**Kick-off: floor-standing reach-in CO2 incubator**

Cell-culture laboratories are outgrowing bench-top units. They need one heated, humidified cabinet for flasks, dishes and plates, loaded by hand from the front. We plan 400 a year. Aim for a factory cost below $5,000 and product-specific tooling below $40,000.

**Capacity**
- Chamber of at least 700 L, with at least 1.3 m² of shelf.
- Shelves reset without tools, in steps of 60 mm or less. Each carries 16 kg in place.

**Climate**
- From 5 °C above the room (20 to 25 °C) up to 50 °C.
- At least 85% humidity at 37 °C, with 12 L of water on board.
- CO2 adjustable to 15%, and back at 5% within 6 minutes of a door opening.
- Contents visible through the shut door, without mist.

**Moving and standing**
- Rolls empty through a doorway 1,000 mm wide and 2,100 mm high. Floor place 1,150 mm wide.
- Dry mass at most 230 kg.
- Must not tip on a 10° slope with the door open.

**Use and safety**
- Door opens at least 90°. The latch works with one hand, at 60 N or less.
- An independent cut-out stops all heating before the air reaches 95 °C, and stays off until reset by hand.
- Daily wiping with 70% ethanol; condensation inside is normal.

**Site connections**
- One 120 V, 15 A circuit, loaded to 12 A at most. This includes a socket inside for a 200 W shaker and one outside for a 60 W recorder.
- CO2 at 1 bar through 1/4 in hose.
- Water at up to 2 bar, 1/4 NPT. Overflow to a 3/8 NPT floor drain.
- One port in each side, 60.3 mm bore, for the laboratories' stoppers.
- RJ11 alarm line.

The designer's answer:

**Heat without a heavy jacket**

I start with mass, because it decides how the chamber is heated. A water jacket holds temperature well. But a 700 L chamber of about 0.75 × 1.45 × 0.65 m has 3.9 m² of wall besides the door, and 25 mm of water over that weighs about 98 kg. That is over two fifths of the 230 kg allowed, so I heat the air directly and insulate.

With 50 mm of foam (0.04 W/mK assumed), 5 m² of liner loses 5 × 0.8 × 30 = 120 W at 50 °C in a 20 °C room. The glass, 1.4 m² at about 2 W/m²K, loses another 84 W. A 600 W air heater leaves room for recovery.

The width adds up from the inside: 787 mm clear, then on each side a 1 mm duct, a 34.5 mm air space, a 1 mm liner, 50 mm of foam and 2.5 mm for the skin and its play. That makes 965 mm.

**Air past solid shelves**

Solid shelves hold plates flat and wipe clean, but a 778 × 656 mm shelf covers 97% of the chamber's plan. Air from above would never reach the lower levels. So it crosses the chamber: a blower in the ceiling draws up the left air space and pushes down the right one, and both side ducts carry a field of 11 mm holes at 25.4 mm pitch.

The wheel is 146 mm across. At 1,100 rpm its rim moves at π × 0.146 × 1,100 / 60 = 8.4 m/s, enough for gentle circulation from a 25 W motor. The motor stands outside the wet space, with a PTFE seal on its shaft. Wheel, heater and sensors share one 4 mm plate that lifts out from above, so they can be serviced without emptying the shelves.

Each side duct has hanging slots at 27 levels, 50.8 mm apart. A channel hooks in by two shoulder rivets and comes out by hand. I fit three shelves of 1.2 mm stainless with returned flanges. At 160 N spread over a 778 mm span, the bending moment is 15.6 N m; on a section modulus of about 295 mm³ that gives 53 MPa, about a quarter of the 205 MPa at which 304 yields.

Without stops, a loaded shelf could be drawn right out into the user's hands. So a rivet head 1.8 mm high, near the front of each channel, meets a lug on the shelf after 340 mm. The channel leaves 2.6 mm of height to lift the shelf over it. A drawn shelf tips about the channel's front end, so it stays low at the rivet and can't slip past by itself.

**Water in, water out, gas kept in**

The liner's floor is the reservoir: 858 × 666 mm, filled 27 mm deep, holds 15.4 L. A 150 W mat warms it from below. If the float valve sticks, its 1.5 mm seat passes about 1.4 L/min at 2 bar. A standpipe whose lip is 7 mm above the shut-off level takes that away: its 10 mm bore needs only 0.3 m/s, and the outfall lies 56 mm lower. Below the standpipe a bent tube keeps a 60 mm water seal, worth about 590 Pa, while the vent filter needs only 100 Pa to pass the incoming gas.

A 1 mm orifice meters about 12 L/min of CO2. To bring the liner's 996 L from nothing to 5% while mixed air escapes takes 996 × ln(1/0.95) = 51 L, or 4.3 minutes. A thermal-conductivity sensor reading 0 to 20% covers the range asked.

**A door one can see through**

A solid door over an inner glass one insulates better, but must be opened to look in. I use one glazed door. At 37 °C and 85% humidity the dew point is about 34 °C, and an unheated inner pane would sit near 33 °C. So the sealed triple unit carries a 135 W film, 96 W/m².

The three panes weigh 31.5 kg. The frame is a mitred 6063 aluminium extrusion on corner keys. The door's weight rests on an acetal bush: about 400 N on a collar of 202 mm² is 2 MPa. The 8 mm hinge pins are 17-4PH, welded into 6 mm stainless brackets. A slotted stay stops the door at 105°.

A hollow EPDM gasket, 16 mm high, is squeezed 3 mm. A plain catch would leave the user to push against it. Instead a cam with an eccentric slot catches the door 10 mm out and draws it in, and its pin ends 12° past dead centre, so it stays shut. I estimate 20 N at the lever.

**Where the money goes**

The cost aim splits the materials. Stainless 304 goes where water and ethanol reach. The outer shell is 1.2 mm DC01 with powder coat, on a 3 mm steel base; a stainless shell would cost more and do nothing for the cultures.

At 400 a year, press tools for large panels would eat the tooling money, so panels are laser-cut or turret-punched and folded. This asks for one thickness per piece and holes clear of the bends. The liner is folded, TIG-welded and passivated.

Dedicated tools are kept for small pieces and profiles. Blower wheel and port sleeves are injection moulded and need draft. Stoppers are compression moulded. Cam and strike are investment cast. Door rails, gaskets and the PVC thermal breakers round the opening are extruded. Insulation is sawn or routed, and the blower plate's foam gasket is die-cut.

I buy the glazing, motor, heaters, valves, sensors, relays, breaker, casters and feet.

**Two ways to stop the heat**

The controller switches each heater through its own relay. A second probe guards a limit that the user sets, and drops a relay common to all three heaters. In the same line sits an 82 °C thermostat with manual reset.

The heaters draw 7.4 A, blower and electronics 0.9 A, the inner socket 1.9 A (230 W) and the outer one 0.6 A (75 W): 10.8 A in all.

**Building it**

Casters, feet and drip trough go on the base, then skids and bottom foam. The caster wheels are turned sideways, so that the bolts can pass beside them. The welded liner arrives with its water fittings and foam, and is set down. The blower plate and component mount follow, then the sides, upper rail and back.

Ducts, floor plate and thermal breakers go in from the front. The door is built round its glass, because the stiles must close on it from the sides. Channels and shelves are hung before the door is lowered onto its pin. Header and top cover close the cabinet.

**Check against the brief**

- Chamber: met, 799 L between the side ducts. Shelf area: met, 1.53 m². Steps: met, 50.8 mm, without tools.
- Shelf load: the shelf itself bears 160 N in place by calculation. Its channels and rivets, and the shelf drawn out, are to be tested. Stops in the channels catch a drawn shelf at 340 mm until it is lifted clear.
- Doorway: met, 872 mm from handle to overflow fitting, and 2,037 mm high over the screw heads. Floor place: met with the door shut, about 1,003 mm from the left stopper to the door cord. At the 90° asked, the handle makes that about 1,008 mm. Fully open at 105°, the door swings out past the place's right-hand edge and makes it about 1,240 mm: unless the buyer can leave room there, the stay's slot must be shortened.
- Mass: missed. I specify 227 kg, but my estimate of the pieces is about 250 kg dry, to be confirmed on the scale. On an uneven floor two diagonal casters can carry nearly all of it, up to 125 kg each. Casters rated for 100 kg would fall 25 kg short, so I buy them for 150 kg, with polyamide wheels. At least 20 kg, plus whatever the outriggers and cooling coil add, must come out of the sheet metal; how thin shell and liner can go has to be worked out.
- Tipping at 10°: missed. The open glass hangs almost half a metre forward. I estimate the centre of mass about 250 mm behind the cabinet's front and 1,040 mm up. The slope takes 1,040 × tan 10° = 183 mm of that and leaves 67 mm, while front casters turned backward stand at 65 mm: no margin. With a full shelf drawn out about 40 mm is left, and the cabinet tips. The front casters and feet must stand further forward, on outriggers; how far is to be worked out for the cabinet with its thinner sheet, and with a full shelf drawn out as well.
- Temperature: the top end is met by calculation. Only 5 °C above the room is to be tested, since the glass and blower add heat of their own. With a shaker giving off 200 W it is missed: the chamber would settle 200 / 204 × 30 = 29 °C above the room. The chamber needs a cooling coil fed from the water line, the only cold the site offers. Whether that water is cold enough, and whether a coil below the dew point leaves the air its 85% humidity, is to be tested.
- Humidity, clear glass and CO2 recovery: to be tested; the gas sum gives 4.3 minutes. CO2 range: met by the sensor.
- Water: met, 15.4 L.
- Door angle: met, 105°. Latch force: to be tested.
- Cut-out: it opens the line to all three heaters at a rated 82 °C and is reset by hand. Whether the air then stays below 95 °C is to be tested.
- Current: met, 10.8 A. Both sockets: met.
- Gas, water, drain, port and alarm connections: met, with a 1/4 in barb, a 1/4 NPT float valve rated for 7 bar, a 3/8 NPT outfall, 60.3 mm bores and an RJ11 jack.
- Ethanol: to be tested on the ABS port sleeves; I expect no trouble with the stainless. Condensation: the stainless stands it, but whether the flaps of the inner socket's box keep it out isn't shown, and has to be tested before release.
- Cost and tooling: not costed. The painted shell, folded sheet and bought units serve them, but both sums must be worked out from suppliers' prices before release.

Two more points stay open. The trap seals only after the first fill has run over. The float valve shuts too low for that, so the instructions must have water poured in by hand until it overflows, before the gas is turned on. And the raised feet clear the floor by 22 mm, so high thresholds need a ramp; the buyer must be asked how high theirs are.

The model that follows has no outriggers, thinner sheet or cooling coil yet, and can't be released without them.

design.py (build123d, millimetres) builds the pieces and their assembly, and ends with product, the parts list, where each made piece names the folder of its shop programs. Its other words: bodies: what moves as one, the first standing still; joins: how the copies of a body hold; joints: a tree, each at 0 in the pose drawn; after: joints that move first; holds_by: the pair that keeps a setting, or hand, or load; stops: copies that meet at the end of a range; loops: pins that close a linkage; followers: pushed along until they touch; springs: their two ends; order: each copy with the way it comes from, and how far; show: about six seconds of the product at work; comes_out: pulls right out; along: threaded on before the wire is fixed; carries: the load of its use; yearly: how many are made in a year; spec: the ratings, loads, sizes and flows of such a product; turn: leaves its place by turning; harnesses: wires and cables with their ends, holds and runs, cut to length; fills: oil, gas, sand, potting or vacuum in a vessel, not drawn. Part 1 of 4:

FILE: design.py
"""Floor-standing reach-in CO2 incubator. Pieces of the cabinet share its origin: the middle of its front face, at the floor."""
from math import cos, degrees, hypot, radians, sin, tan

from build123d import *


UP, DOWN, FRONT, BACK, LEFT, RIGHT = (0, 0, 1), (0, 0, -1), (0, -1, 0), (0, 1, 0), (-1, 0, 0), (1, 0, 0)
CUT, HANDS = Mode.SUBTRACT, (-1, 1)
CLEAR, PILOT = 5, 3.2  # holes for 4.2 tapping screws
CLINCH = {4: (5.4, 7.9, 2), 6: (8.7, 11, 4)}  # self-clinching nuts: hole, across, high
WELD_BASE = (18, 0, 0.8)  # round base of the liner's weld nuts and stud, which leave it unpierced
TAPE = 0.5  # foam tape between plastic and metal

# Shell
WIDTH, DEPTH, HEIGHT, UNDER, SKIN, FLANGE, CORNER_R = 965, 737, 2032, 72, 1.2, 40, 3
SIDE, REAR = WIDTH / 2, DEPTH - SKIN
INSET = SIDE - FLANGE - 0.5  # half the width between the side flanges
BASE_T, SILL_TOP, RAIL_BOTTOM = 3, 152, 1775
GUSSET, GUSSET_X = (100, 55), (326, 438)
DECK_T, DECK_TOP = 2, 1922  # component mount
COVER_W, COVER_D = 940, 710
GRILLE, VENT, VENT_Z = (14, 12, 9, 6), (40, 5), 1990  # columns, rows, pitch, hole; slots in the back
TROUGH_W, TROUGH_D, TROUGH_Z, TROUGH_LIP, TROUGH_TOP = 942, 73, 85, 108, 132
DRAIN_X, DRAIN_Z, DRAIN_D = 314, 93, 10
DRAIN_FALL, FITTING_GAP = 0.5, 28  # degrees toward the back; the back panel's notches pass the pipe fittings
CASTER_X, CASTER_Y, CASTER_HOLES, TRAIL, WHEEL_D = 432, (38, 692), 46, 27, 56
FOOT_X, FOOT_D, FOOT_LIFT, FOOT_STEM, FOOT_PITCH, FOOT_NUT = 338, 57, 22, (25, 85), 1.75, 10.8
PORT_Z, PORT_BORE, PORT_OD, PORT_FLANGE, PORT_T, PORT_PCD = 1335, 60.3, 66.3, 96, 3, 82
PORT_GROMMET = (60, 76, 84)  # bore, groove, lips

# Liner and chamber
LINER_T, LINER_X, LINER_Y, LINER_Z, BATT = 1, 430, (20, 687), (125, 1870), 50
BACK_WALL, CEILING = LINER_Y[1] - LINER_T, LINER_Z[1] - LINER_T
MID_Y = (LINER_Y[0] + BACK_WALL) / 2
ROOM_X, ROOM_Z = 393.5, (201, 1725)  # 787 x 1524 clear
MID_Z, DUCT_X, DUCT_D, DUCT_LIP = sum(ROOM_Z) / 2, ROOM_X + LINER_T, 664, 22
AIR_HOLE, AIR_PITCH, AIR_GRID, END_HOLE, END_Y = 11, 25.4, (20, 54), 19, 266
LEVELS, LEVEL_PITCH, LEVEL_Z, KEYHOLE_Y, STUD_D, STUD_TAIL, STUD_SLIDE, STUD_DROP = 27, 50.8, 994, 292, 5, 3.5, 10, 18
SHELF_W, SHELF_D, SHELF_H, SHELF_LIP, CHANNEL_L, CHANNEL_H = 778, 656, 14, 7, 616, 19
SHELF_OUT, CATCH, CATCH_AT, LUG = 340, (7, 1.8), (-20, 300), (11, 20)  # a drawn shelf's travel; the rivet head that ends it, and its place in the channel; the shelf's lug
SHELF_Z = [LEVEL_Z + level * LEVEL_PITCH for level in (-9, 0, 9)]
POST_L, POST_LEG = 1400, 24
FUNNEL_Z, FUNNEL_W, FUNNEL_D, FUNNEL_H, FUNNEL_FLOOR = LEVEL_Z + 2 * LEVEL_PITCH, 90, 62, 48, (16, -12)
SPOUT_D, SPOUT_L = 7, 11
PULL_HOLE, BUSHING_D = (0, 110), 22
OUTLET_AT, OUTLET = (180, BACK_WALL, 1672), (115, 50, 70)
BULKHEAD_D, WASHER_T, STEM_D = 18, 2, 13.7
FLOAT_SEAT = 1.5  # a stuck float lets in 1.4 L/min at 2 bar, which the overflow takes 20 below the sill
FLOAT_Z, OVERFLOW_AT, OVERFLOW_BORE = 171, (-DRAIN_X, 570), 10  # the float shuts at 27 deep, 15.4 L; the overflow's lip is 7 higher
OVERFLOW_HEAD, OVERFLOW_SHANK, BOSS_D, BOSS_L = (27, 32), 16, 22, 30
TRAP_D, TRAP_R, TRAP_Z, OUTFALL_Z, TAIL_Y = 12, 24, (58, 100), 104, DEPTH + 16  # tube, bend radius, ends of the first leg

# Door: sections are drawn as (inward from the door's edge, toward the viewer)
DOOR_W, DOOR_Z, DOOR_T, DOOR_Y, DOOR_OPEN = 916, (135, 1792), 40, -35, 105
DOOR_H, DOOR_FACE = DOOR_Z[1] - DOOR_Z[0], DOOR_Y - DOOR_T / 2
RAIL_W, RAIL_VOID, RAIL_WEB, RAIL_ROOM, INLAY, INLAY_T = 32, (3, 19.5), 1.5, 32, (4, 26), 1
PANE_T, SPACER, BED = 3, 9.5, 2
PANE_EDGE = RAIL_VOID[1] + RAIL_WEB + BED
JAMB_W, JAMB_T, STRIP, SQUEEZE = 63, 3, (10, 32), 3
PIVOT_IN, PIN_D, PIN_L, PIN_TAIL, BUSH_D, BUSH_L, BUSH_COLLAR = 11, 8, 32, 2, 12, 22, (18, 2.5)
STAY_ANCHOR, STAY_PIN, STAY_W, STAY_T = 110, 140, 24, 4  # the stay's two screws, from the pivot
STAY_HEX, STAY_NECK, STAY_GROOVE, STAY_SHANK = (24, 8.8), (10, 16.5), (8, 13.8, 14.85), (8, 18)  # the door's screw: across, and how far from its seat
KEY_T, KEY_LEGS, KEY_SCREW_AT = 16, (168, 63), (PIVOT_IN + STAY_PIN, 37)  # in rail and stile
BUSH_SEAT, BUSH_BORE = BUSH_D + 0.08, PIN_D + 0.2
PIVOT = (DOOR_W / 2 - PIVOT_IN, DOOR_Y)
HINGE_T, HINGE_X, HINGE_HOLES, HINGE_DROP, HINGE_LEG, HINGE_PLAY = 6, (333, 467), (349, 389, 428), 19, 32.5, 1.5
HINGE_Z = (DOOR_Z[0] - BUSH_COLLAR[1], DOOR_Z[1] + BUSH_COLLAR[1] + HINGE_PLAY)
HANDLE_X, HANDLE_Z, HANDLE_L, HANDLE_D, HANDLE_W, HANDLE_FOOT = -444, 967, 350, 40, 15, 28
LATCH_Y, LATCH_Z, LATCH_PLATE, LATCH_OPEN, LEVER_ANGLE, LEVER_L = -40, 1085, (30, 96, 6), 130, -40, 62
CAM_R, CAM_T, CAM_THROW, PAST_CENTRE, STRIKE_REACH, STRIKE_PIN, FLAT_WASHER = 30, 7.7, 6, 12, 16, 6, 1.6
STOP_D, STOP_SEAT, STOP_R, STOP_ANGLE = 4, 3.97, 11.5, -20  # the pin under the cam, in a hole reamed 5/32 in
NUT_PLATE = (RAIL_ROOM - 1, 90, 6)
CORD_Y, CORD_Z, CORD_CLIP_Z = -40, 1704, (1848, 1728)
LEADS_Z, DOOR_EARTH_Z, ACCESS_D = 1640, 1600, 24  # both are reached through the stile's web

# Header and its panel
HEAD_X, HEAD_D, HEAD_Z, PANEL_Z = 464, 73, (1807, 2014), 1912
PANEL, FILM_T, OVERLAY_T, KEY, LAMP_D, BOARD_T, BOARD_GAP = (284, 67), 0.5, 0.25, (18, 11), 3, 1.6, 8
KEYS = [(-118, 0, 0), (-78, 0, 0), (-34, -18, 0), (-12, -18, 0), (33, 18, 90), (33, 0, 0), (33, -18, 90)]  # x, z, angle
LAMPS = [(-49 + 18 * k, 19) for k in range(4)] + [(67, 0), (-118, 19)]
DISPLAYS = [((-22.5, 0), (75, 12)), ((95, 0), (38, 18))]
PANEL_BOARD, PANEL_POSTS = (280, 66), [(x, z) for x in (-134, -66, 54, 134) for z in (-27, 27)]
ROCKER_X, SAMPLE_X, ROCKER_BODY, ROCKER_TILT = 299, -298, (21, 42, 30), 12
SOCKET_BODY, INLET_BODY, SWITCH_BODY = (24, 24, 22), (28, 21, 45), (12, 22, 18)
PADDLE, PADDLE_POCKET = (16, 32), (16.2, 36)

# The breaker's click: a sprung plunger in the rocker's stem rides over a ridge in the case
TRUNNION, ROCKER_STEM, PLUNGER_D, PLUNGER_L, PLUNGER_LIFT, RIDGE_SLOPE = (2.4, 19), (7, 18), 4, 10, 1.5, 15
SPRING_D, SPRING_WIRE, SPRING_COILS, SPRING_FREE, SPRING_FITTED, SPRING_RATE = 3.8, 0.5, 12, 15, 11, 1.44

# Blower and sensor plate
FAN_AT, FAN_D, FAN_H, FAN_HUB, BLADES, FAN_TOP, SHAFT_D, SHAFT_END, SHAFT_FLAT = (95, 511), 146, 52, (13, 16), 12, 1858, 8, 6, 2.5
SCROLL_R, SCROLL_Y, SCROLL_Z, SCROLL_EYE = 100, 499, 1802, 110
WELL_X, WELL_Y, WELL_PLAY, PLATE_T, PLATE_GAP, PLATE_RIM, PLATE_GASKET, PLATE_BATT = (-5, 370), (310, 665), 8, 4, 5, 10, 6.4, 30  # the gasket's free height
PLATE_TOP = LINER_Z[1] + PLATE_GAP + PLATE_T
MOTOR_D, MOTOR_H, MOTOR_PCD, MOTOR_SPACER, SPACER_BORE, SEAL_D, SEAL_H, RING_SEAT = 84, 90, 60, 20, 12, 22, 7, (34, 1.6)
SEAL_SEAT = SEAL_D - 0.08
HEATER_AT, HEATER = (255, 499), (50, 150, 58)
TAPPED = {"CO2 sensor": (140, 355, 20), "Thermistor": (45, 355, 8), "Limit probe": (85, 355, 8), "Sample barb": (225, 355, 10), "Vent filter": (315, 355, 20),
          "Gas barb": (198, 440, 10), "Thermostat": (310, 499, 10), "Outlet gland": (290, 630, 12)}  # x, y, thread

# On the component mount
RELAYS = ("Air relay", "Water relay", "Door relay")
UNITS = {"Power supply": ((-80, 150), (51, 78, 28)), **{name: ((76 * k, 150), (45, 58, 28)) for k, name in enumerate(RELAYS)},
         "Terminal block": ((275, 150), (110, 22, 18)), "Outlet fuse": ((355, 200), (14, 45, 20)), "Accessory fuse": ((420, 60), (14, 45, 20)),
         "Door fuse": ((440, 130), (14, 45, 20)), "Capacitor": ((-70, 520), (38, 20, 30)), "Gas valve": ((-200, 480), (30, 30, 55)),
         "Limit relay": ((190, 255), (30, 30, 28))}  # place, size
EAR, EAR_T, VALVE_PORT = 14, 3, 30
GAS_ORIFICE = 1  # meters 12 L/min of CO2 at 1 bar, which the vent filter passes at 100 Pa
CONTROL_AT, CONTROL_BOARD, CONTROL_LIFT = (-300, 160), (120, 90), 10
CONTROL_POSTS = [(x, y) for x in (-55, 0, 55) for y in (-40, 40)]
BAY_Z, CHASE = 1965, (455, 710)  # wires go down in the two rear corners
TIES = {"m1": (405, 490, 90), "m2": (405, 220, 90), "p1": (110, 55, 0), "h1": (458, 580, 90), "h2": (450, 330, 90), "h3": (256, 275, 90), "o1": (310, 275, 90),
        "b1": (110, 250, 0), "r1": (-110, 215, 0), "s1": (-280, 285, 0), "s2": (-30, 285, 0), "v1": (-284, 380, 90),
        "f1": (-440, 260, 90), "f2": (-440, 600, 90), "k1": (-200, 80, 0), "e1": (-100, 705, 0), "e2": (220, 705, 0),
        "a1": (-375, 320, 90), "a2": (-290, 580, 90)}  # x, y, way of the cable


def seats(out, points):
    """Places whose z axis points out of the work, as a screw's does."""
    return [Plane(p, x_dir=BACK if out[0] else RIGHT, z_dir=out).location for p in points]


def ring(centre, d, count, start=0):
    return [centre * place for place in PolarLocations(d / 2, count, start).local_locations]


def frame_places(y):
    """Bottom, right, top and left member of a mitred frame of the door's size."""
    middle = seats(FRONT, [(0, y, sum(DOOR_Z) / 2)])[0]
    return [middle * Rot(0, 0, 90 * k) * Pos(0, -(DOOR_W if k % 2 else DOOR_H) / 2) for k in range(4)]


# Places of fittings and screws
RAILS, JAMBS = frame_places(DOOR_Y), frame_places(0)
CORNERS = [RAILS[k] * end for k in (0, 2) for end in (Pos(-DOOR_W / 2, 0), Pos(DOOR_W / 2, 0) * Rot(0, 180, 0))]
CASTERS = [(s * CASTER_X, y) for y in CASTER_Y for s in HANDS]
CASTER_TURN = (0, 0, 0, 0)  # sideways, so that the bolts pass beside the wheels
FORKS = [Pos(*at) * Rot(0, 0, turn) for at, turn in zip(CASTERS, CASTER_TURN)]
FEET = [(s * FOOT_X, y) for y in CASTER_Y for s in HANDS]
WALLS = [Pos(0, MID_Y) * Rot(0, 0, angle) for angle in (180, 0)]  # the left wall's axes are turned round
CHANNELS = [wall * Pos(ROOM_X, 0, z) for wall in WALLS for z in SHELF_Z]
POSTS = [Pos(s * DUCT_X, y, MID_Z) * Rot(180 * (y > MID_Y), 180 * (s < 0), 0) for s in HANDS for y in (LINER_Y[0], BACK_WALL)]
PORTS = [seats((s, 0, 0), [(s * (SIDE + PORT_T), MID_Y, PORT_Z)])[0] for s in HANDS]
FUNNEL = seats(RIGHT, [(-ROOM_X, MID_Y - KEYHOLE_Y, FUNNEL_Z)])[0]
FUNNEL_X = KEYHOLE_Y - END_Y
SPOUT = seats(FRONT, [(FUNNEL_X, FUNNEL_FLOOR[1] + SKIN, FUNNEL_FLOOR[0] / 2)])[0]
WATER = seats(FRONT, [(-250, BACK_WALL, FLOAT_Z), (-370, BACK_WALL, 146)])  # float valve, float switch
OVERFLOW, OUTFALL = Pos(*OVERFLOW_AT, LINER_Z[0] + LINER_T), seats(BACK, [(OVERFLOW_AT[0], DEPTH, OUTFALL_Z)])[0]
WATER_INLET = seats(BACK, [(WATER[0].position.X, DEPTH, FLOAT_Z)])[0]
PORT_HOLES = seats(RIGHT, [(s * (LINER_X - LINER_T / 2), MID_Y, PORT_Z) for s in HANDS])
DRAIN, DRAIN_OUT = seats(BACK, [(DRAIN_X, -SKIN, DRAIN_Z), (DRAIN_X, DEPTH, DRAIN_Z - DEPTH * tan(radians(DRAIN_FALL)))])
DRAIN_RUN = DRAIN * Rot(-DRAIN_FALL, 0, 0)
LATCH = Plane((-DOOR_W / 2 - LATCH_PLATE[2], LATCH_Y, LATCH_Z), x_dir=FRONT, z_dir=LEFT).location
STRIKE = LATCH * Pos(LATCH_Y, 0, 18) * Rot(0, 180, 180)
STOP = Rot(0, 0, STOP_ANGLE) * Pos(STOP_R, 0)
FACE = seats(FRONT, [(0, -HEAD_D, PANEL_Z)])[0]
ROCKER, SAMPLE_PORT = FACE * Pos(ROCKER_X, 0), FACE * Pos(SAMPLE_X, 0)
ROCKER_ON = ROCKER * Rot(-ROCKER_TILT, 0, 0)
PLUNGER = ROCKER_ON * Pos(0, 0, -SPRING_FITTED)
ANCHOR = seats(DOWN, [(PIVOT[0] - STAY_ANCHOR, DOOR_Y, HINGE_Z[0] - HINGE_T)])[0]
DOOR_SOCKET, CORD_ENTRY = seats(RIGHT, [(HEAD_X, CORD_Y - 4, PANEL_Z), (DOOR_W / 2, CORD_Y, CORD_Z)])
ACCESSORY, DOOR_SWITCH = Pos(385, -44, HEAD_Z[1]), seats(DOWN, [(0, -20, HEAD_Z[0])])[0]
EARTHS = [(piece, seats(way, [at])[0], wall) for piece, way, at, wall in [  # earth studs, from the far face of each piece
    ("Component mount", UP, (435, 650, DECK_TOP - DECK_T), DECK_T), ("Hinge stile", LEFT, (DOOR_W / 2, DOOR_Y, DOOR_EARTH_Z), RAIL_VOID[0]),
    ("Header", UP, (270, -45, HEAD_Z[0]), SKIN), ("Component mount", UP, (-380, 610, DECK_TOP - DECK_T), DECK_T),
    ("Left side", FRONT, (-462, REAR, 2000), SKIN), ("Right side", FRONT, (462, REAR, 2000), SKIN),
    ("Back panel", FRONT, (-390, DEPTH, 1950), SKIN), ("Top cover", DOWN, (-330, 600, HEIGHT + SKIN), SKIN),
    ("Blower plate", UP, (325, 595, PLATE_TOP - PLATE_T), PLATE_T), ("Base", UP, (372, 660, UNDER), BASE_T), ("Upper rail", BACK, (270, 0, 1990), SKIN)]]
STUDS = [place for _, place, _ in EARTHS]
LINER_STUD = seats(BACK, [(320, LINER_Y[1], 170)])[0]  # earths the liner
INLET, GAS_INLET, ALARM_JACK = seats(BACK, [(400, DEPTH, BAY_Z + 10), (UNITS["Gas valve"][0][0], DEPTH, DECK_TOP + VALVE_PORT), (-270, DEPTH, DECK_TOP + VALVE_PORT)])
RAIL_BUSHINGS = seats(FRONT, [(SAMPLE_X, 0, DECK_TOP + 14), (-130, 0, BAY_Z), (340, 0, BAY_Z)])
DECK_BUSHINGS = seats(UP, [(s * CHASE[0], CHASE[1], DECK_TOP) for s in HANDS])
DUCT_BUSHING = seats(DOWN, [(*TAPPED["Outlet gland"][:2], ROOM_Z[1])])[0]
FLOOR_BUSHING = Pos(*PULL_HOLE, ROOM_Z[0])
ON_PLATE = {name: Pos(x, y, PLATE_TOP) for name, (x, y, _) in TAPPED.items()}
ON_DECK = {name: Pos(*at, DECK_TOP) for name, (at, _) in UNITS.items()}

CASTER_BOLTS = seats(DOWN, [(x + a * CASTER_HOLES / 2, y + b * CASTER_HOLES / 2, UNDER - 3) for x, y in CASTERS for a in HANDS for b in HANDS])
BASE_SCREWS = [p for s in HANDS for p in seats((s, 0, 0), [(s * SIDE, 48 + 80 * k, 100) for k in range(9)])] + seats(BACK, [(x, DEPTH, 100) for x in (-220, 0, 220)])
BLANK_SCREWS = seats(LEFT, [(-SIDE, y, z) for y in (80, 133) for z in (1741, 1887)])
BACK_SCREWS = seats(BACK, [(s * 462, DEPTH, 120 + 460 * k) for s in HANDS for k in range(5)] + [(x, DEPTH, 1905) for x in (-220, 0, 220)])
RAIL_SCREWS = seats(FRONT, [(x, 0, 1850) for x in (-250, 0, 250)])
ANGLE_Z = 1925  # middle of the header's two angles
ANGLE_SCREWS = seats(FRONT, [(s * 452, -SKIN, ANGLE_Z + k * 55) for k in HANDS for s in HANDS])
HEADER_SCREWS = [p for s in HANDS for p in seats((s, 0, 0), [(s * HEAD_X, -13, ANGLE_Z + k * 68) for k in HANDS])]
COVER_SCREWS = seats(UP, [(x, DEPTH / 2 + y, HEIGHT + SKIN) for x, y in [(s * 458, y) for s in HANDS for y in (-310, 0, 310)] + [(0, -342), (0, 342)]])
PORT_SCREWS = [p for port in PORTS for p in ring(port, PORT_PCD, 4)]
TROUGH_SCREWS = seats(FRONT, [(x, -SKIN, 122) for x in (-290, 0, 290)])
LOWER_BOLTS = seats(FRONT, [(s * x, -SKIN - HINGE_T, HINGE_Z[0] - HINGE_DROP) for s in (1, -1) for x in HINGE_HOLES])  # for either hand
UPPER_BOLTS = seats(FRONT, [(x, -HINGE_T, HINGE_Z[1] + HINGE_DROP) for x in HINGE_HOLES])
STRIKE_SCREWS = seats(FRONT, [(-470, -3, LATCH_Z + k * 25) for k in HANDS])
JAMB_SCREWS = [jamb * Pos(s * ((DOOR_H if k % 2 else DOOR_W) / 2 - a), (STRIP[1] + JAMB_W) / 2, JAMB_T) for k, jamb in enumerate(JAMBS) for s in HANDS for a in (72, 108)]
DUCT_HOLES = [(s * 317, MID_Z + z) for s in HANDS for z in (-660, 0, 660)]
DUCT_SCREWS = [wall * p for wall in WALLS for p in seats(LEFT, [(ROOM_X, *at) for at in DUCT_HOLES])]
LIP_HOLES = [(s * 383, MID_Y + y) for s in HANDS for y in (-270, -90, 90, 270)]
FLOOR_SCREWS, TOP_SCREWS = seats(UP, [(*p, ROOM_Z[0]) for p in LIP_HOLES]), seats(DOWN, [(*p, ROOM_Z[1]) for p in LIP_HOLES])
OUTLET_SCREWS = seats(FRONT, [(OUTLET_AT[0], BACK_WALL - EAR_T, OUTLET_AT[2] + k * (OUTLET[2] + EAR) / 2) for k in HANDS])
PLATE_ROWS = [[a + PLATE_RIM + (b - a - 2 * PLATE_RIM) * k / 3 for k in range(4)] for a, b in (WELL_X, WELL_Y)]
PLATE_SCREWS = seats(UP, [(x, y, PLATE_TOP) for i, x in enumerate(PLATE_ROWS[0]) for k, y in enumerate(PLATE_ROWS[1]) if {i, k} & {0, 3}])
MOTOR_SCREWS = ring(seats(DOWN, [(*FAN_AT, PLATE_TOP - PLATE_T)])[0], MOTOR_PCD, 4, 45)
HEATER_SCREWS = seats(UP, [(HEATER_AT[0], HEATER_AT[1] + k * 60, PLATE_TOP) for k in HANDS])
HEATER_POSTS = seats(UP, [(HEATER_AT[0], HEATER_AT[1] + k * 15, PLATE_TOP) for k in HANDS])
UNIT_SCREWS = seats(UP, [(x + s * (size[0] + EAR) / 2, y, DECK_TOP + EAR_T) for (x, y), size in UNITS.values() for s in HANDS])
CONTROL_SEATS = seats(UP, [(CONTROL_AT[0] + x, CONTROL_AT[1] + y, DECK_TOP - DECK_T) for x, y in CONTROL_POSTS])
PANEL_SEATS = [FACE * Pos(*p) * Rot(180, 0, 0) for p in PANEL_POSTS]
KEY_SCREWS = [corner * seat for corner in CORNERS for seat in seats(FRONT, [(KEY_SCREW_AT[0], 0, 0)]) + seats(LEFT, [(0, KEY_SCREW_AT[1], 0)])]
STAY_SCREW, FRAME_SCREWS = KEY_SCREWS[2], [KEY_SCREWS[k] for k in (0, 4, 6, 1, 7, 3, 5)]
BUSHES = [seats(way, [(*PIVOT, z)])[0] for way, z in zip((DOWN, UP), DOOR_Z)]
LATCH_SCREWS = [LATCH * Pos(a * 6, b * 36) for a in HANDS for b in HANDS]
HANDLE_SCREWS = seats(BACK, [(HANDLE_X, DOOR_Y - RAIL_ROOM / 2, HANDLE_Z + k * (HANDLE_L - HANDLE_FOOT) / 2) for k in HANDS])
SHEET_NUTS = [p * Pos(0, 0, -grip) * Rot(180, 0, 0) for places, grip in [(BASE_SCREWS + TROUGH_SCREWS, SKIN + BASE_T), (STRIKE_SCREWS, 3 + SKIN)] for p in places]
FLOOR_NUTS = [p * Pos(0, 0, -2 * LINER_T) * Rot(180, 0, 0) for p in FLOOR_SCREWS]
BOLT_NUTS = [p * Pos(0, 0, -grip) * Rot(180, 0, 0) for places, grip in [(CASTER_BOLTS, 3 + BASE_T), (LOWER_BOLTS, HINGE_T + SKIN + BASE_T), (UPPER_BOLTS, HINGE_T + SKIN + DECK_T)] for p in places]


# Features, added to the part that is being built

def block(xs, ys, zs, mode=Mode.ADD):
    with Locations((min(xs), min(ys), min(zs))):
        Box(*(abs(b - a) for a, b in (xs, ys, zs)), align=Align.MIN, mode=mode)


def about(size, middle=0):
    return middle - size / 2, middle + size / 2


def rod(d, z0, z1, mode=Mode.ADD):
    with Locations((0, 0, (z0 + z1) / 2)):
        Cylinder(d / 2, abs(z1 - z0), mode=mode)


def prism(sides, across_flats, z0, z1, mode=Mode.ADD):
    with BuildSketch(Plane.XY.offset(z0)) as outline:
        RegularPolygon(across_flats / 2, sides, major_radius=False)
    extrude(outline.sketch, z1 - z0, mode=mode)


def holes(places, d, reach=10, within=Location()):
    with Locations(*[within.inverse() * p for p in places]):
        Cylinder(d / 2, 2 * reach, mode=CUT)


def window(place, size, reach=3):
    with Locations(place):
        Box(size[0], size[1], 2 * reach, mode=CUT)


def turned(*profile):
    with BuildSketch(Plane.XZ) as half:
        Polygon(*profile, align=None)
    revolve(half.sketch, Axis.Z)


def fold(axis, span, corners, t, radius=None):
    """Bent sheet along an axis, through its outer corners; the inner radius is one thickness unless given."""
    plane = {"X": Plane.YZ.offset(span[0]), "Y": Plane.XZ.offset(-span[1]), "Z": Plane.XY.offset(span[0])}[axis]
    a, b, c = map(Vector, corners[:3])
    outer = [Vector(p) for p in (corners if (b - a).cross(c - b).Z > 0 else corners[::-1])]
    left = [Vector(UP).cross(q - p).normalized() for p, q in zip(outer, outer[1:])]
    inner = [p + (m + n) * t / (1 + m.dot(n)) for p, m, n in zip(outer, left[:1] + left, left + left[-1:])]
    with BuildSketch(plane) as section:
        Polygon(*outer, *inner[::-1], align=None)
        for points, r in (outer, (radius or t) + t), (inner, radius or t):
            fillet([section.vertices().sort_by_distance(p)[0] for p in points[1:-1]], r)
    extrude(section.sketch, span[1] - span[0], dir=plane.z_dir)


def strip(across, high, mode=Mode.ADD):
    with Locations((across[0], high[0])):
        Rectangle(across[1] - across[0], high[1] - high[0], align=Align.MIN, mode=mode)


def mitred(section, length):
    extrude(Plane.YZ * section, length / 2, both=True)
    for s in HANDS:
        split(bisect_by=Plane((s * length / 2, 0, 0), z_dir=(-s, -1, 0)))


# Shell

def make_base():
    x = SIDE - SKIN
    with BuildPart() as p:
        fold("Y", (2 * BASE_T, REAR - 2 * BASE_T), [(-x, LINER_Z[0]), (-x, UNDER), (x, UNDER), (x, LINER_Z[0])], BASE_T)
        fold("X", (-INSET, INSET), [(0, SILL_TOP), (0, UNDER), (REAR, UNDER), (REAR, LINER_Z[0])], BASE_T)
        holes(BOLT_NUTS, CLINCH[6][0], 4)
        holes(SHEET_NUTS, CLINCH[4][0], 4)
        with BuildSketch(seats(BACK, [(OVERFLOW_AT[0], REAR, LINER_Z[0])])[0]):
            SlotCenterToCenter(2 * (LINER_Z[0] - OUTFALL_Z), TRAP_D + 6, rotation=90)
        extrude(amount=-BASE_T, mode=CUT)
        with BuildSketch(Plane((OVERFLOW_AT[0], OVERFLOW_AT[1] + TRAP_R, UNDER))):
            SlotCenterToCenter(2 * TRAP_R, TRAP_D + 6, rotation=90)
        extrude(amount=BASE_T, mode=CUT)
        holes([Pos(x, y, UNDER) for x, y in FEET], 13)
        holes([STUDS[9]], 4)
        holes([DRAIN, DRAIN_OUT], DRAIN_D + 4, 5)
    return p.part


def make_gusset():  # braces the sill behind the lower hinge
    with BuildPart() as p:
        with BuildSketch(Plane.YZ):
            Polygon((BASE_T, 0), (GUSSET[0], 0), (GUSSET[0], 4), (4, GUSSET[1]), (0, GUSSET[1]), (0, BASE_T), align=None)
        extrude(amount=BASE_T / 2, both=True)
    return p.part


def make_side(hand):
    x, lip = hand * SIDE, hand * (SIDE - FLANGE)
    with BuildPart() as p:
        fold("Z", (UNDER, HEIGHT - 2 * SKIN), [(lip, 0), (x, 0), (x, REAR), (lip, REAR)], SKIN, CORNER_R)
        fold("Y", (CORNER_R + SKIN, REAR - CORNER_R - SKIN), [(x, UNDER), (x, HEIGHT), (lip, HEIGHT)], SKIN)
        holes(BASE_SCREWS + ANGLE_SCREWS[:2], CLEAR)
        holes(BLANK_SCREWS + BACK_SCREWS[:10] + ANGLE_SCREWS[2:] + COVER_SCREWS + PORT_SCREWS, PILOT)
        holes(STRIKE_SCREWS, CLINCH[4][0])
        holes(STUDS[4:6], 4)
        holes(PORTS, PORT_OD + 2)
    return p.part


def make_back():
    with BuildPart() as p:
        block(about(WIDTH - 4 * SKIN), (REAR, DEPTH), (UNDER, HEIGHT - 2 * SKIN))
        fold("X", (-INSET, INSET), [(DEPTH, UNDER), (DEPTH, HEIGHT), (DEPTH - FLANGE, HEIGHT)], SKIN)
        with BuildSketch(seats(BACK, [(0, DEPTH, VENT_Z)])[0]):
            with GridLocations(VENT[0] + 10, 2 * VENT[1], 14, 4):
                SlotOverall(*VENT)
        extrude(amount=-SKIN, mode=CUT)
        holes(BACK_SCREWS + BASE_SCREWS, CLEAR)
        holes(COVER_SCREWS, PILOT)
        holes([WATER_INLET], BUSHING_D)
        for x, _, z in OUTFALL.position, DRAIN_OUT.position:
            block(about(FITTING_GAP, x), (REAR, DEPTH), (UNDER, z + FITTING_GAP / 2), CUT)
        holes([STUDS[6]], 4)
        holes([GAS_INLET], 11)
        window(INLET, INLET_BODY)
        window(ALARM_JACK, SOCKET_BODY)
    return p.part


def make_upper_rail():
    with BuildPart() as p:
        fold("X", (-INSET, INSET), [(0, RAIL_BOTTOM), (0, HEIGHT), (FLANGE, HEIGHT)], SKIN)
        holes(RAIL_SCREWS, CLEAR)
        holes(COVER_SCREWS, PILOT)
        holes(UPPER_BOLTS, 7)
        holes(RAIL_BUSHINGS, BUSHING_D)
        holes([STUDS[10]], 4)
    return p.part


def well():
    """The opening over the blower plate."""
    with BuildSketch() as s:
        strip(WELL_X, WELL_Y)
        offset(amount=WELL_PLAY)
    return s.sketch


def make_deck():
    with BuildPart() as p:
        fold("X", about(WIDTH - 9), [(SKIN, HEAD_Z[0] - 7), (SKIN, DECK_TOP), (REAR - 2 * DECK_T, DECK_TOP)], DECK_T)
        fold("X", (-INSET, INSET), [(MID_Y, DECK_TOP), (REAR, DECK_TOP), (REAR, DECK_TOP - 32)], DECK_T)
        extrude(Pos(0, 0, DECK_TOP) * well(), -DECK_T, mode=CUT)
        holes(RAIL_SCREWS + ANGLE_SCREWS[:2] + BACK_SCREWS[10:] + UNIT_SCREWS, PILOT)
        holes(UPPER_BOLTS, CLINCH[6][0])
        holes(CONTROL_SEATS, 4.2)
        holes([STUDS[0], STUDS[3]], 4)
        holes(DECK_BUSHINGS, BUSHING_D)
    return p.part


def make_cover():
    columns, rows, pitch, hole = GRILLE
    with BuildPart() as p:
        with BuildSketch(Plane.XY.offset(HEIGHT)):
            strip(about(COVER_W), about(COVER_D, DEPTH / 2))
            with Locations(FAN_AT), GridLocations(pitch, pitch, columns, rows):
                Circle(hole / 2, mode=CUT)
        extrude(amount=SKIN)
        holes(COVER_SCREWS, CLEAR)
        holes([STUDS[7]], 4)
    return p.part


def panel_openings():
    with BuildSketch() as s:
        for x, z, angle in KEYS:
            with Locations((x, z)):
                RectangleRounded(KEY[0] + 0.8, KEY[1] + 0.8, 4.4, rotation=angle)
        for at, (w, h) in DISPLAYS:
            with Locations(at):
                Rectangle(w + 0.6, h + 0.6)
        with Locations(*LAMPS):
            Circle(LAMP_D / 2 + 0.3)
    return s.sketch


def make_header():
    x, (z0, z1) = HEAD_X, HEAD_Z
    with BuildPart() as p:
        fold("X", (2 * SKIN - x, x - 2 * SKIN), [(0, z0), (-HEAD_D, z0), (-HEAD_D, z1), (0, z1)], SKIN)
        fold("Z", (z0 + 2 * SKIN, z1 - 2 * SKIN), [(-x, 0), (-x, -HEAD_D), (x, -HEAD_D), (x, 0)], SKIN)
        extrude(FACE * panel_openings(), -SKIN, mode=CUT)
        block((HINGE_X[0] - 2, INSET + 2), (-HINGE_T - 6, 0), about(5, z0), CUT)
        for place, body in (ROCKER, ROCKER_BODY), (DOOR_SOCKET, SOCKET_BODY), (ACCESSORY, SOCKET_BODY), (DOOR_SWITCH, SWITCH_BODY):
            window(place, body)
        holes(HEADER_SCREWS, CLEAR)
        holes(PANEL_SEATS, 4.2)
        holes([SAMPLE_PORT], 11)
        holes([STUDS[2]], 4)
    return p.part


ANGLES = [Pos(s * (HEAD_X - SKIN), 0, ANGLE_Z) * Rot(0, 180 * (s < 0), 0) for s in HANDS]


def make_header_angle():
    with BuildPart() as p:
        fold("Z", about(160), [(-24, 0), (0, 0), (0, -22)], SKIN)
        holes(ANGLE_SCREWS, CLEAR, 3, ANGLES[1])
        holes(HEADER_SCREWS, PILOT, 3, ANGLES[1])
    return p.part


def make_panel_film():  # the keypad's spacer layer
    with BuildPart() as p:
        with BuildSketch():
            RectangleRounded(*PANEL, 5)
            add(panel_openings(), mode=CUT)
        extrude(amount=FILM_T)
    return p.part


def make_panel_overlay():  # one unbroken skin over keys, lamps and displays; it gives over each key's opening
    with BuildPart() as p:
        with BuildSketch():
            RectangleRounded(*PANEL, 5)
        extrude(amount=OVERLAY_T)
    return p.part


def make_trough():
    with BuildPart() as p:
        fold("X", about(TROUGH_W), [(0, TROUGH_TOP), (0, TROUGH_Z), (-TROUGH_D, TROUGH_Z), (-TROUGH_D, TROUGH_LIP)], SKIN)
        holes(TROUGH_SCREWS, CLEAR)
        holes(LOWER_BOLTS, 7)
        holes([DRAIN], DRAIN_D + 0.2)
    return p.part


def make_trough_end():
    with BuildPart() as p:
        with BuildSketch(Plane.YZ) as s:
            Polygon((0, 0), (0, TROUGH_TOP - TROUGH_Z), (-TROUGH_D, TROUGH_LIP - TROUGH_Z), (-TROUGH_D, 0), align=None)
            fillet(s.vertices().group_by(Axis.Y)[0], 2 * SKIN)
        extrude(amount=SKIN / 2, both=True)
    return p.part


def make_tube(d, wall, length):
    with BuildPart() as p:
        rod(d, 0, length)
        rod(d - 2 * wall, 0, length, CUT)
    return p.part


def make_drain_tube():
    return make_tube(DRAIN_D, 1, TAIL_Y)


def make_skid():  # bears the liner
    with BuildPart() as p:
        Box(BATT, 520, BATT)
        Box(BATT - 6, 520, BATT - 6, mode=CUT)
    return p.part



def make_side_batt():
    with BuildPart() as p:
        block((LINER_Z[0], LINER_Z[1] + BATT), LINER_Y, (0, BATT))
        holes([Pos(PORT_Z, MID_Y)], PORT_GROMMET[2] + 1, BATT)
    return p.part


def make_top_batt():
    with BuildPart() as p:
        block((-LINER_X, LINER_X), (LINER_Y[0], DEPTH - 7), (0, BATT))
        extrude(well(), BATT, mode=CUT)
    return p.part


def make_plate_batt():  # keeps the blower plate above the dew point
    with BuildPart() as p:
        with BuildSketch():
            add(well())
            with Locations(FAN_AT):
                Circle(MOTOR_D / 2 + 1, mode=CUT)
            for x, y, thread in TAPPED.values():
                with Locations((x, y)):
                    Circle(thread + 5, mode=CUT)
            with Locations(HEATER_AT):
                RectangleRounded(HEATER[0] + 40, HEATER[1] + 40, 10, mode=CUT)
            with Locations(Pos(STUDS[8].position.X + 15, STUDS[8].position.Y)):
                SlotCenterToCenter(30, 26, mode=CUT)
        extrude(amount=PLATE_BATT)
    return p.part


def make_back_batt():
    with BuildPart() as p:
        block((-LINER_X, LINER_X), (LINER_Y[1], REAR - 1), (ROOM_Z[0], LINER_Z[1]))
    return p.part


def make_bottom_batt():
    with BuildPart() as p:
        block(about(600), (8, BACK_WALL - 12), (UNDER + BASE_T, LINER_Z[0]))
    return p.part


# Liner

def ceiling_openings():
    with BuildSketch() as s:
        with Locations(HEATER_AT):
            RectangleRounded(HEATER[0] + 8, HEATER[1] + 8, 3)
        for x, y, d in [(*FAN_AT, FAN_D), *TAPPED.values()]:
            with Locations((x, y)):
                Circle(d / 2 + 5)
    return s.sketch


def make_liner_wrap():
    (y0, y1), (z0, z1) = LINER_Y, LINER_Z
    with BuildPart() as p:
        fold("X", about(2 * (LINER_X - LINER_T)), [(y0, z0), (y1, z0), (y1, z1), (y0, z1)], LINER_T)
        extrude(Pos(0, 0, z1) * ceiling_openings(), -LINER_T, mode=CUT)
        holes(OUTLET_SCREWS, PILOT)
        holes(WATER + [OVERFLOW], BULKHEAD_D + 0.5)
    return p.part


def make_liner_side():
    with BuildPart() as p:
        with BuildSketch(Plane.YZ) as s:
            strip(LINER_Y, LINER_Z)
            fillet(s.vertices().group_by(Axis.X)[-1], 2 * LINER_T)
            with Locations((MID_Y, PORT_Z)):
                Circle(PORT_GROMMET[1] / 2, mode=CUT)
        extrude(amount=LINER_T / 2, both=True)
    return p.part


def make_liner_front():
    with BuildPart() as p:
        with BuildSketch(Plane.XZ.offset(-LINER_Y[0])):
            strip((-LINER_X, LINER_X), LINER_Z)
            strip(about(DOOR_W - 2 * JAMB_W), (DOOR_Z[0] + JAMB_W, DOOR_Z[1] - JAMB_W), CUT)
        extrude(amount=LINER_T)
        holes(JAMB_SCREWS, PILOT, 30)
    return p.part


def make_duct_post():
    with BuildPart() as p:
        fold("Z", about(POST_L), [(POST_LEG - 5, 0), (0, 0), (0, POST_LEG)], SKIN)
        holes(DUCT_SCREWS, PILOT, within=POSTS[2])
    return p.part


def make_baffle():  # shuts the feed plenum off from the return
    with BuildPart() as p:
        with BuildSketch(Plane.YZ.offset(DUCT_X)) as s:
            strip((LINER_Y[0], BACK_WALL), (ROOM_Z[1] + 2 * LINER_T, CEILING))
            fillet(s.vertices().group_by(Axis.Y)[-1].sort_by(Axis.X)[-1], LINER_T)
            strip(about(2 * (SCROLL_R - LINER_T), SCROLL_Y), (SCROLL_Z, CEILING), CUT)
        extrude(amount=LINER_T)
    return p.part


def scroll_outline(inset=0):
    with BuildSketch() as s:
        Circle(SCROLL_R - inset)
        strip((0, DUCT_X - FAN_AT[0]), about(2 * (SCROLL_R - inset)))
    return s.sketch


def make_scroll():
    with BuildPart() as p:
        with BuildSketch():
            add(scroll_outline())
            add(scroll_outline(LINER_T), mode=CUT)
        extrude(amount=CEILING - SCROLL_Z)
    return p.part


def make_scroll_floor():
    with BuildPart() as p:
        with BuildSketch():
            add(scroll_outline())
            with Locations((0, FAN_AT[1] - SCROLL_Y)):
                Circle(SCROLL_EYE / 2, mode=CUT)
        extrude(amount=-LINER_T)
    return p.part


def make_jamb(k):
    depth, wall, screws = LINER_Y[0] - LINER_T, 2.5, (STRIP[1] + JAMB_W) / 2
    with BuildPart() as p:
        with BuildSketch(mode=Mode.PRIVATE) as section:
            strip((0, JAMB_W), (0, JAMB_T))
            strip((STRIP[1], JAMB_W), (-depth, 0))
            strip(STRIP, (JAMB_T - LINER_T - TAPE, JAMB_T), CUT)
            for across in (STRIP[1] + wall, screws - CLEAR), about(CLEAR + 0.4, screws), (screws + CLEAR, JAMB_W - wall):  # two ribs bear the screws' heads
                strip(across, (wall - depth, JAMB_T - wall), CUT)
        mitred(section.sketch, DOOR_H if k % 2 else DOOR_W)
        holes(JAMB_SCREWS[4 * k:4 * k + 4], CLEAR, 30, JAMBS[k])
    return p.part


def make_seal_strip(length):
    with BuildPart() as p:
        with BuildSketch(mode=Mode.PRIVATE) as section:
            strip(STRIP, (JAMB_T - LINER_T, JAMB_T))
        mitred(section.sketch, length)
    return p.part


def make_port_sleeve():  # access port, 2 3/8 in bore
    length, lead_in = SIDE + PORT_T - LINER_X + LINER_T + 10, 5
    draft = length * tan(radians(0.55))
    with BuildPart() as p:
        turned((PORT_BORE / 2, 0), (PORT_FLANGE / 2, 0), (PORT_FLANGE / 2, PORT_T), (PORT_OD / 2, PORT_T),
               (PORT_OD / 2 - draft, length - lead_in), (PORT_BORE / 2 + draft + 0.8, length), (PORT_BORE / 2 + draft, length))
        fillet(p.edges().filter_by(GeomType.CIRCLE).group_by(Axis.Z)[1].sort_by(SortBy.RADIUS)[0], 0.8)
        holes(ring(Pos(), PORT_PCD, 4), CLEAR)
    return p.part


def make_stopper():
    head, proud, deep, wall, grip = 32, 15, 16, 4, PORT_BORE / 2 + 0.5
    with BuildPart() as p:
        turned((0, proud), (head - 0.5, proud), (head, 0), (grip, 0), (grip - 0.8, -deep), (grip - wall, -deep), (grip - wall - 0.5, proud - wall), (0, proud - wall))
        fillet(p.edges().group_by(Axis.Z)[-1], 2)
    return p.part


# Chamber fittings

def make_side_duct(hand):
    """A channel's rear stud is drawn forward into a level slot, which holds it down; its front stud then drops into an upright one."""
    (z0, z1), lip = about(ROOM_Z[1] - ROOM_Z[0] + 4 * LINER_T, MID_Z), DUCT_X - DUCT_LIP

    def grid(across, pitch, columns, rows):
        return [g.position + (0, LEVEL_Z) for g in GridLocations(across, pitch, columns, rows).local_locations]

    play, back = 0.3, hand * STUD_SLIDE
    with BuildSketch() as front:
        SlotCenterPoint((0, STUD_DROP / 2), (0, 0), STUD_D + 2 * play)
        SlotCenterPoint((back / 2, STUD_DROP), (0, STUD_DROP), AIR_HOLE)
    with BuildSketch() as rear:
        SlotCenterPoint((0.4 * back, 0), (back, 0), STUD_D + 2 * play)
        with Locations((back, 0)):
            Circle(AIR_HOLE / 2)
    rounds = [(AIR_HOLE, at) for at in grid(AIR_PITCH, AIR_PITCH, *AIR_GRID) if hypot(at.X, at.Y - PORT_Z) > PORT_BORE / 2 + AIR_HOLE]
    rounds += [(END_HOLE, at) for at in grid(2 * END_Y, LEVEL_PITCH, 2, LEVELS)] + [(PORT_BORE, (0, PORT_Z))] + [(CLEAR, at) for at in DUCT_HOLES]
    openings = [Pos(at) * Wire.make_circle(d / 2) for d, at in rounds]
    openings += [Pos(at + (0, play)) * (rear if at.X * hand > 0 else front).wire() for at in grid(2 * KEYHOLE_Y, LEVEL_PITCH, 2, LEVELS)]
    web = Face(Pos(0, MID_Z) * Wire.make_rect(DUCT_D, z1 - z0 - 4 * LINER_T), openings)
    with BuildPart() as p:
        for z, inward in (z0, 1), (z1, -1):
            fold("Y", about(DUCT_D), [(lip, z), (DUCT_X, z), (DUCT_X, z + inward * 10)], LINER_T)
        holes(FLOOR_SCREWS[4:], CLINCH[4][0], 3, WALLS[1])
        holes(TOP_SCREWS[4:], PILOT, 3, WALLS[1])
        add(Solid.extrude(Plane.YZ.offset(ROOM_X) * web, (LINER_T, 0, 0)))
    return p.part


def make_duct_plate(z, away, screws, bushing):
    """Floor plate or top duct: z is the face toward the chamber, and the flanges point away from it."""
    y0, y1 = about(DUCT_D, MID_Y)
    with BuildPart() as p:
        block(about(2 * ROOM_X - 4), (y0 + 2 * LINER_T, y1 - 2 * LINER_T), (z, z + away * LINER_T))
        fold("X", about(2 * (DUCT_X - DUCT_LIP) - 4), [(y0, z + away * 13), (y0, z), (y1, z), (y1, z + away * 13)], LINER_T)
        holes(screws, CLEAR)
        holes([bushing], BUSHING_D)
    return p.part


def make_floor_plate():
    return make_duct_plate(ROOM_Z[0], -1, FLOOR_SCREWS, FLOOR_BUSHING)


def make_top_duct():
    return make_duct_plate(ROOM_Z[1], 1, TOP_SCREWS, DUCT_BUSHING)


def make_shelf():  # the returns of its side flanges bear the load when it is drawn out; a lug on each meets the channel's catch
    x, y, t, lip = SHELF_W / 2, SHELF_D / 2, SKIN, SHELF_LIP
    with BuildPart() as p:
        for axis, span, half in ("X", SHELF_W - 4 * t, y), ("Y", SHELF_D - 2 * (lip + t), x):
            fold(axis, about(span), [(lip - half, 0), (-half, 0), (-half, SHELF_H), (half, SHELF_H), (half, 0), (half - lip, 0)], t)
        front = MID_Y - CATCH_AT[1] + CATCH[0] / 2 + SHELF_OUT - (BACK_WALL - y)
        for s in HANDS:
            block((s * (x - lip - LUG[0]), s * (x - lip + 1)), (front, front + LUG[1]), (0, t))
    return p.part


CHANNEL_STUDS = seats(RIGHT, [(0, s * KEYHOLE_Y, 0) for s in HANDS])
CHANNEL_CATCHES = seats(UP, [(CATCH_AT[0], s * CATCH_AT[1], SKIN - CHANNEL_H / 2) for s in HANDS])  # for either wall; only the front one is filled
FUNNEL_STUDS = seats(DOWN, [(0, k * LEVEL_PITCH, 0) for k in (0, 1)])


def make_channel():
    h = CHANNEL_H / 2
    with BuildPart() as p:
        fold("Y", about(CHANNEL_L), [(-26, -h), (0, -h), (0, h), (-13, h)], SKIN)
        holes(CHANNEL_STUDS + CHANNEL_CATCHES, STUD_TAIL)
    return p.part


FUNNEL_RIM = FUNNEL_FLOOR[1] + FUNNEL_H
FUNNEL_SIDE = [(0, FUNNEL_FLOOR[1]), FUNNEL_FLOOR, (FUNNEL_D, FUNNEL_RIM - 14), (FUNNEL_D, FUNNEL_RIM), (0, FUNNEL_RIM)]  # out from the wall, up


def make_funnel_back():
    (x0, x1), low = about(FUNNEL_W, FUNNEL_X), FUNNEL_SIDE[0][1]
    with BuildPart() as p:
        fold("Y", (low, FUNNEL_SIDE[-1][1]), [(x0, FUNNEL_D), (x0, 0), (x1, 0), (x1, FUNNEL_D)], SKIN)
        with BuildSketch(Plane.ZY):
            Polygon(*FUNNEL_SIDE[1:3], (FUNNEL_D, low), align=None)
        extrude(amount=FUNNEL_W, both=True, mode=CUT)
        block((x0 + 2 * SKIN, x1 - 2 * SKIN), (low, LEVEL_PITCH + 10), (0, SKIN))
        holes(FUNNEL_STUDS, STUD_TAIL)
    return p.part

def make_funnel_front():
    x0, x1 = about(FUNNEL_W - 2 * SKIN, FUNNEL_X)
    with BuildPart() as p:
        fold("X", (x0, x1), [(up, out) for out, up in [(SKIN, FUNNEL_SIDE[0][1])] + FUNNEL_SIDE[1:4]], SKIN)
        chamfer(p.edges().filter_by(Axis.Y).group_by(Axis.Z)[0], SKIN)
        holes([SPOUT], SPOUT_D + 0.1, 3)
    return p.part


def make_spout():  # takes the fill hose
    return make_tube(SPOUT_D, 0.5, SPOUT_L)


def make_overflow():  # standpipe, M18 x 1.5; taken out, it drains the reservoir
    flats, head = OVERFLOW_HEAD
    with BuildPart() as p:
        prism(6, flats, 0, head)
        rod(BULKHEAD_D, -OVERFLOW_SHANK, 0)
        chamfer(p.edges().group_by(Axis.Z)[0], 1)
        rod(OVERFLOW_BORE, -OVERFLOW_SHANK, head, CUT)
    return p.part


def make_overflow_boss():
    with BuildPart() as p:
        rod(BOSS_D, -BOSS_L, 0)
        rod(TRAP_D, -BOSS_L, 0, CUT)
        rod(BULKHEAD_D - 1.5, -OVERFLOW_SHANK - 5, 0, CUT)
        rod(BULKHEAD_D, -OVERFLOW_SHANK, 0, CUT)  # M18 x 1.5
    return p.part


def make_trap():
    """P-trap with a 60 mm seal. The first fill is poured until it runs over; it hangs in room air, below the chamber's dew point, so condensate keeps it full."""
    y, (low, top), r = OVERFLOW_AT[1], TRAP_Z, TRAP_R
    with BuildPart() as p:
        with BuildLine(Plane.YZ):
            Line((y, top), (y, low))
            CenterArc((y + r, low), r, 180, 180)
            Line((y + 2 * r, low), (y + 2 * r, OUTFALL_Z - r))
            CenterArc((y + 3 * r, OUTFALL_Z - r), r, 180, -90)
            Line((y + 3 * r, OUTFALL_Z), (TAIL_Y, OUTFALL_Z))
        with BuildSketch(Plane((0, y, top))):
            Circle(TRAP_D / 2)
            Circle(OVERFLOW_BORE / 2, mode=CUT)
        sweep()
    return p.part


# Door

def make_rail(k):
    """Bottom or top rail (k = 0), hinge stile (1) or latch stile (3)."""
    face = DOOR_T / 2
    with BuildPart() as p:
        with BuildSketch(mode=Mode.PRIVATE) as section:
            strip((0, RAIL_W), about(DOOR_T))
            fillet(section.vertices(), 0.8)
            strip(RAIL_VOID, about(RAIL_ROOM), CUT)
            strip((RAIL_VOID[1] + RAIL_WEB, RAIL_W), about(RAIL_ROOM), CUT)
            Polygon((RAIL_W, -RAIL_ROOM / 2 - 1), (RAIL_W, RAIL_ROOM / 2 + 1), (RAIL_W - 2, RAIL_ROOM / 2), (RAIL_W - 2, -RAIL_ROOM / 2), align=None, mode=CUT)  # lead-in for the glass
            strip(INLAY, (-face, INLAY_T - face), CUT)
            strip(INLAY, (face - INLAY_T - TAPE, face), CUT)
        mitred(section.sketch, DOOR_H if k else DOOR_W)
        holes(KEY_SCREWS, 8.5, 4, RAILS[k])
        if k == 0:
            holes(seats(FRONT, [(s * PIVOT[0], 0, 0) for s in HANDS]), BUSH_D + 0.5, 4)
        if k == 1:
            holes([CORD_ENTRY], 10, 4, RAILS[k])
            holes([STUDS[1]], 4, 4, RAILS[k])
            holes(seats(RIGHT, [(DOOR_W / 2 - PANE_EDGE, DOOR_Y, z) for z in (LEADS_Z, DOOR_EARTH_Z)]), ACCESS_D, 6, RAILS[k])
        if k == 3:
            holes(LATCH_SCREWS, 4.5, within=RAILS[k])
            holes([LATCH], 7, within=RAILS[k])
            holes(HANDLE_SCREWS, 5.5, within=RAILS[k])
            holes([s * Pos(0, 0, RAIL_ROOM) for s in HANDLE_SCREWS], 9.5, within=RAILS[k])
    return p.part


def make_trim(k):
    with BuildPart() as p:
        with BuildSketch(mode=Mode.PRIVATE) as section:
            strip(INLAY, (DOOR_T / 2 - INLAY_T, DOOR_T / 2))
        mitred(section.sketch, DOOR_H if k else DOOR_W)
        if k == 3:
            holes(HANDLE_SCREWS, 12.5, within=RAILS[k])
    return p.part


def make_gasket(length):
    foot, crest, wall = INLAY_T - DOOR_T / 2, DOOR_Y + JAMB_T - SQUEEZE, 1.2
    with BuildPart() as p:
        with BuildSketch(mode=Mode.PRIVATE) as section:
            strip((INLAY[0] + 4, INLAY[1]), (crest, foot))
            fillet(section.vertices().group_by(Axis.Y)[0], 6)
            offset(amount=-wall, mode=CUT)
            strip(INLAY, (foot - wall, foot))
        mitred(section.sketch, length)
    return p.part


def make_glazing(length):
    with BuildPart() as p:
        with BuildSketch(mode=Mode.PRIVATE) as section:
            strip((PANE_EDGE - BED, RAIL_W), about(RAIL_ROOM))
            strip((PANE_EDGE, RAIL_W), about(RAIL_ROOM - 2 * BED), CUT)
        mitred(section.sketch, length)
        if length == DOOR_H:
            holes(seats(RIGHT, [(DOOR_W / 2 - PANE_EDGE, DOOR_Y, LEADS_Z)]), 12, 6, RAILS[1])
    return p.part


# The glazing is bought as one sealed unit. The middle pane's film lies between bus bars along its top and bottom; their leads run in the edge seal to the hinge side

def make_spacer(length):  # desiccant spacer and its edge seal
    with BuildPart() as p:
        with BuildSketch(mode=Mode.PRIVATE) as section:
            strip((PANE_EDGE, RAIL_W), about(SPACER))
        mitred(section.sketch, length)
    return p.part


PANE = (DOOR_W - 2 * PANE_EDGE, DOOR_H - 2 * PANE_EDGE)


def make_pane():
    with BuildPart() as p:
        block(about(PANE[0]), about(PANE[1]), (0, PANE_T))
    return p.part


def make_corner_key():
    a, b = RAIL_VOID[0], RAIL_VOID[0] + KEY_T
    with BuildPart() as p:
        with BuildSketch():
            Polygon((a, a), (KEY_LEGS[0], a), (KEY_LEGS[0], b), (b, b), (b, KEY_LEGS[1]), (a, KEY_LEGS[1]), align=None)
        extrude(amount=RAIL_ROOM / 2 - 0.3, both=True)
        holes(KEY_SCREWS[:2], 8, 20, CORNERS[0])  # M8
        holes(seats(FRONT, [(PIVOT_IN, 0, 0)]), BUSH_D, BUSH_L + 4)
    return p.part


def make_bush():
    with BuildPart() as p:
        rod(BUSH_COLLAR[0], 0, BUSH_COLLAR[1])
        rod(BUSH_SEAT, -BUSH_L, 0)
        chamfer(p.edges().group_by(Axis.Z)[0], 0.5)
        rod(BUSH_BORE, -BUSH_L, BUSH_COLLAR[1], CUT)
    return p.part


def make_hinge(way):
    """Lower (way = -1) or upper (1) bracket; the lower one anchors the stay."""
    z, y, bolts = (HINGE_Z[0], -SKIN, LOWER_BOLTS) if way < 0 else (HINGE_Z[1], 0, UPPER_BOLTS)
    with BuildPart() as p:
        fold("X", (HINGE_X[0], INSET), [(y, z + way * HINGE_LEG), (y, z), (-24, z)], HINGE_T, 1.25 * HINGE_T)
        with BuildSketch(Plane.XY.offset(z)) as leaf:
            strip(HINGE_X, (DOOR_FACE, y - 2.25 * HINGE_T))
            fillet(leaf.vertices().group_by(Axis.Y)[0], 6)
            with Locations(PIVOT):
                Circle(PIN_D / 2, mode=CUT)
            if way < 0:
                with Locations((ANCHOR.position.X, DOOR_Y)):
                    Circle(STAY_W / 2)
                    Circle(4, mode=CUT)  # M8
        extrude(amount=way * HINGE_T, dir=UP)
        holes(bolts, 7)
    return p.part
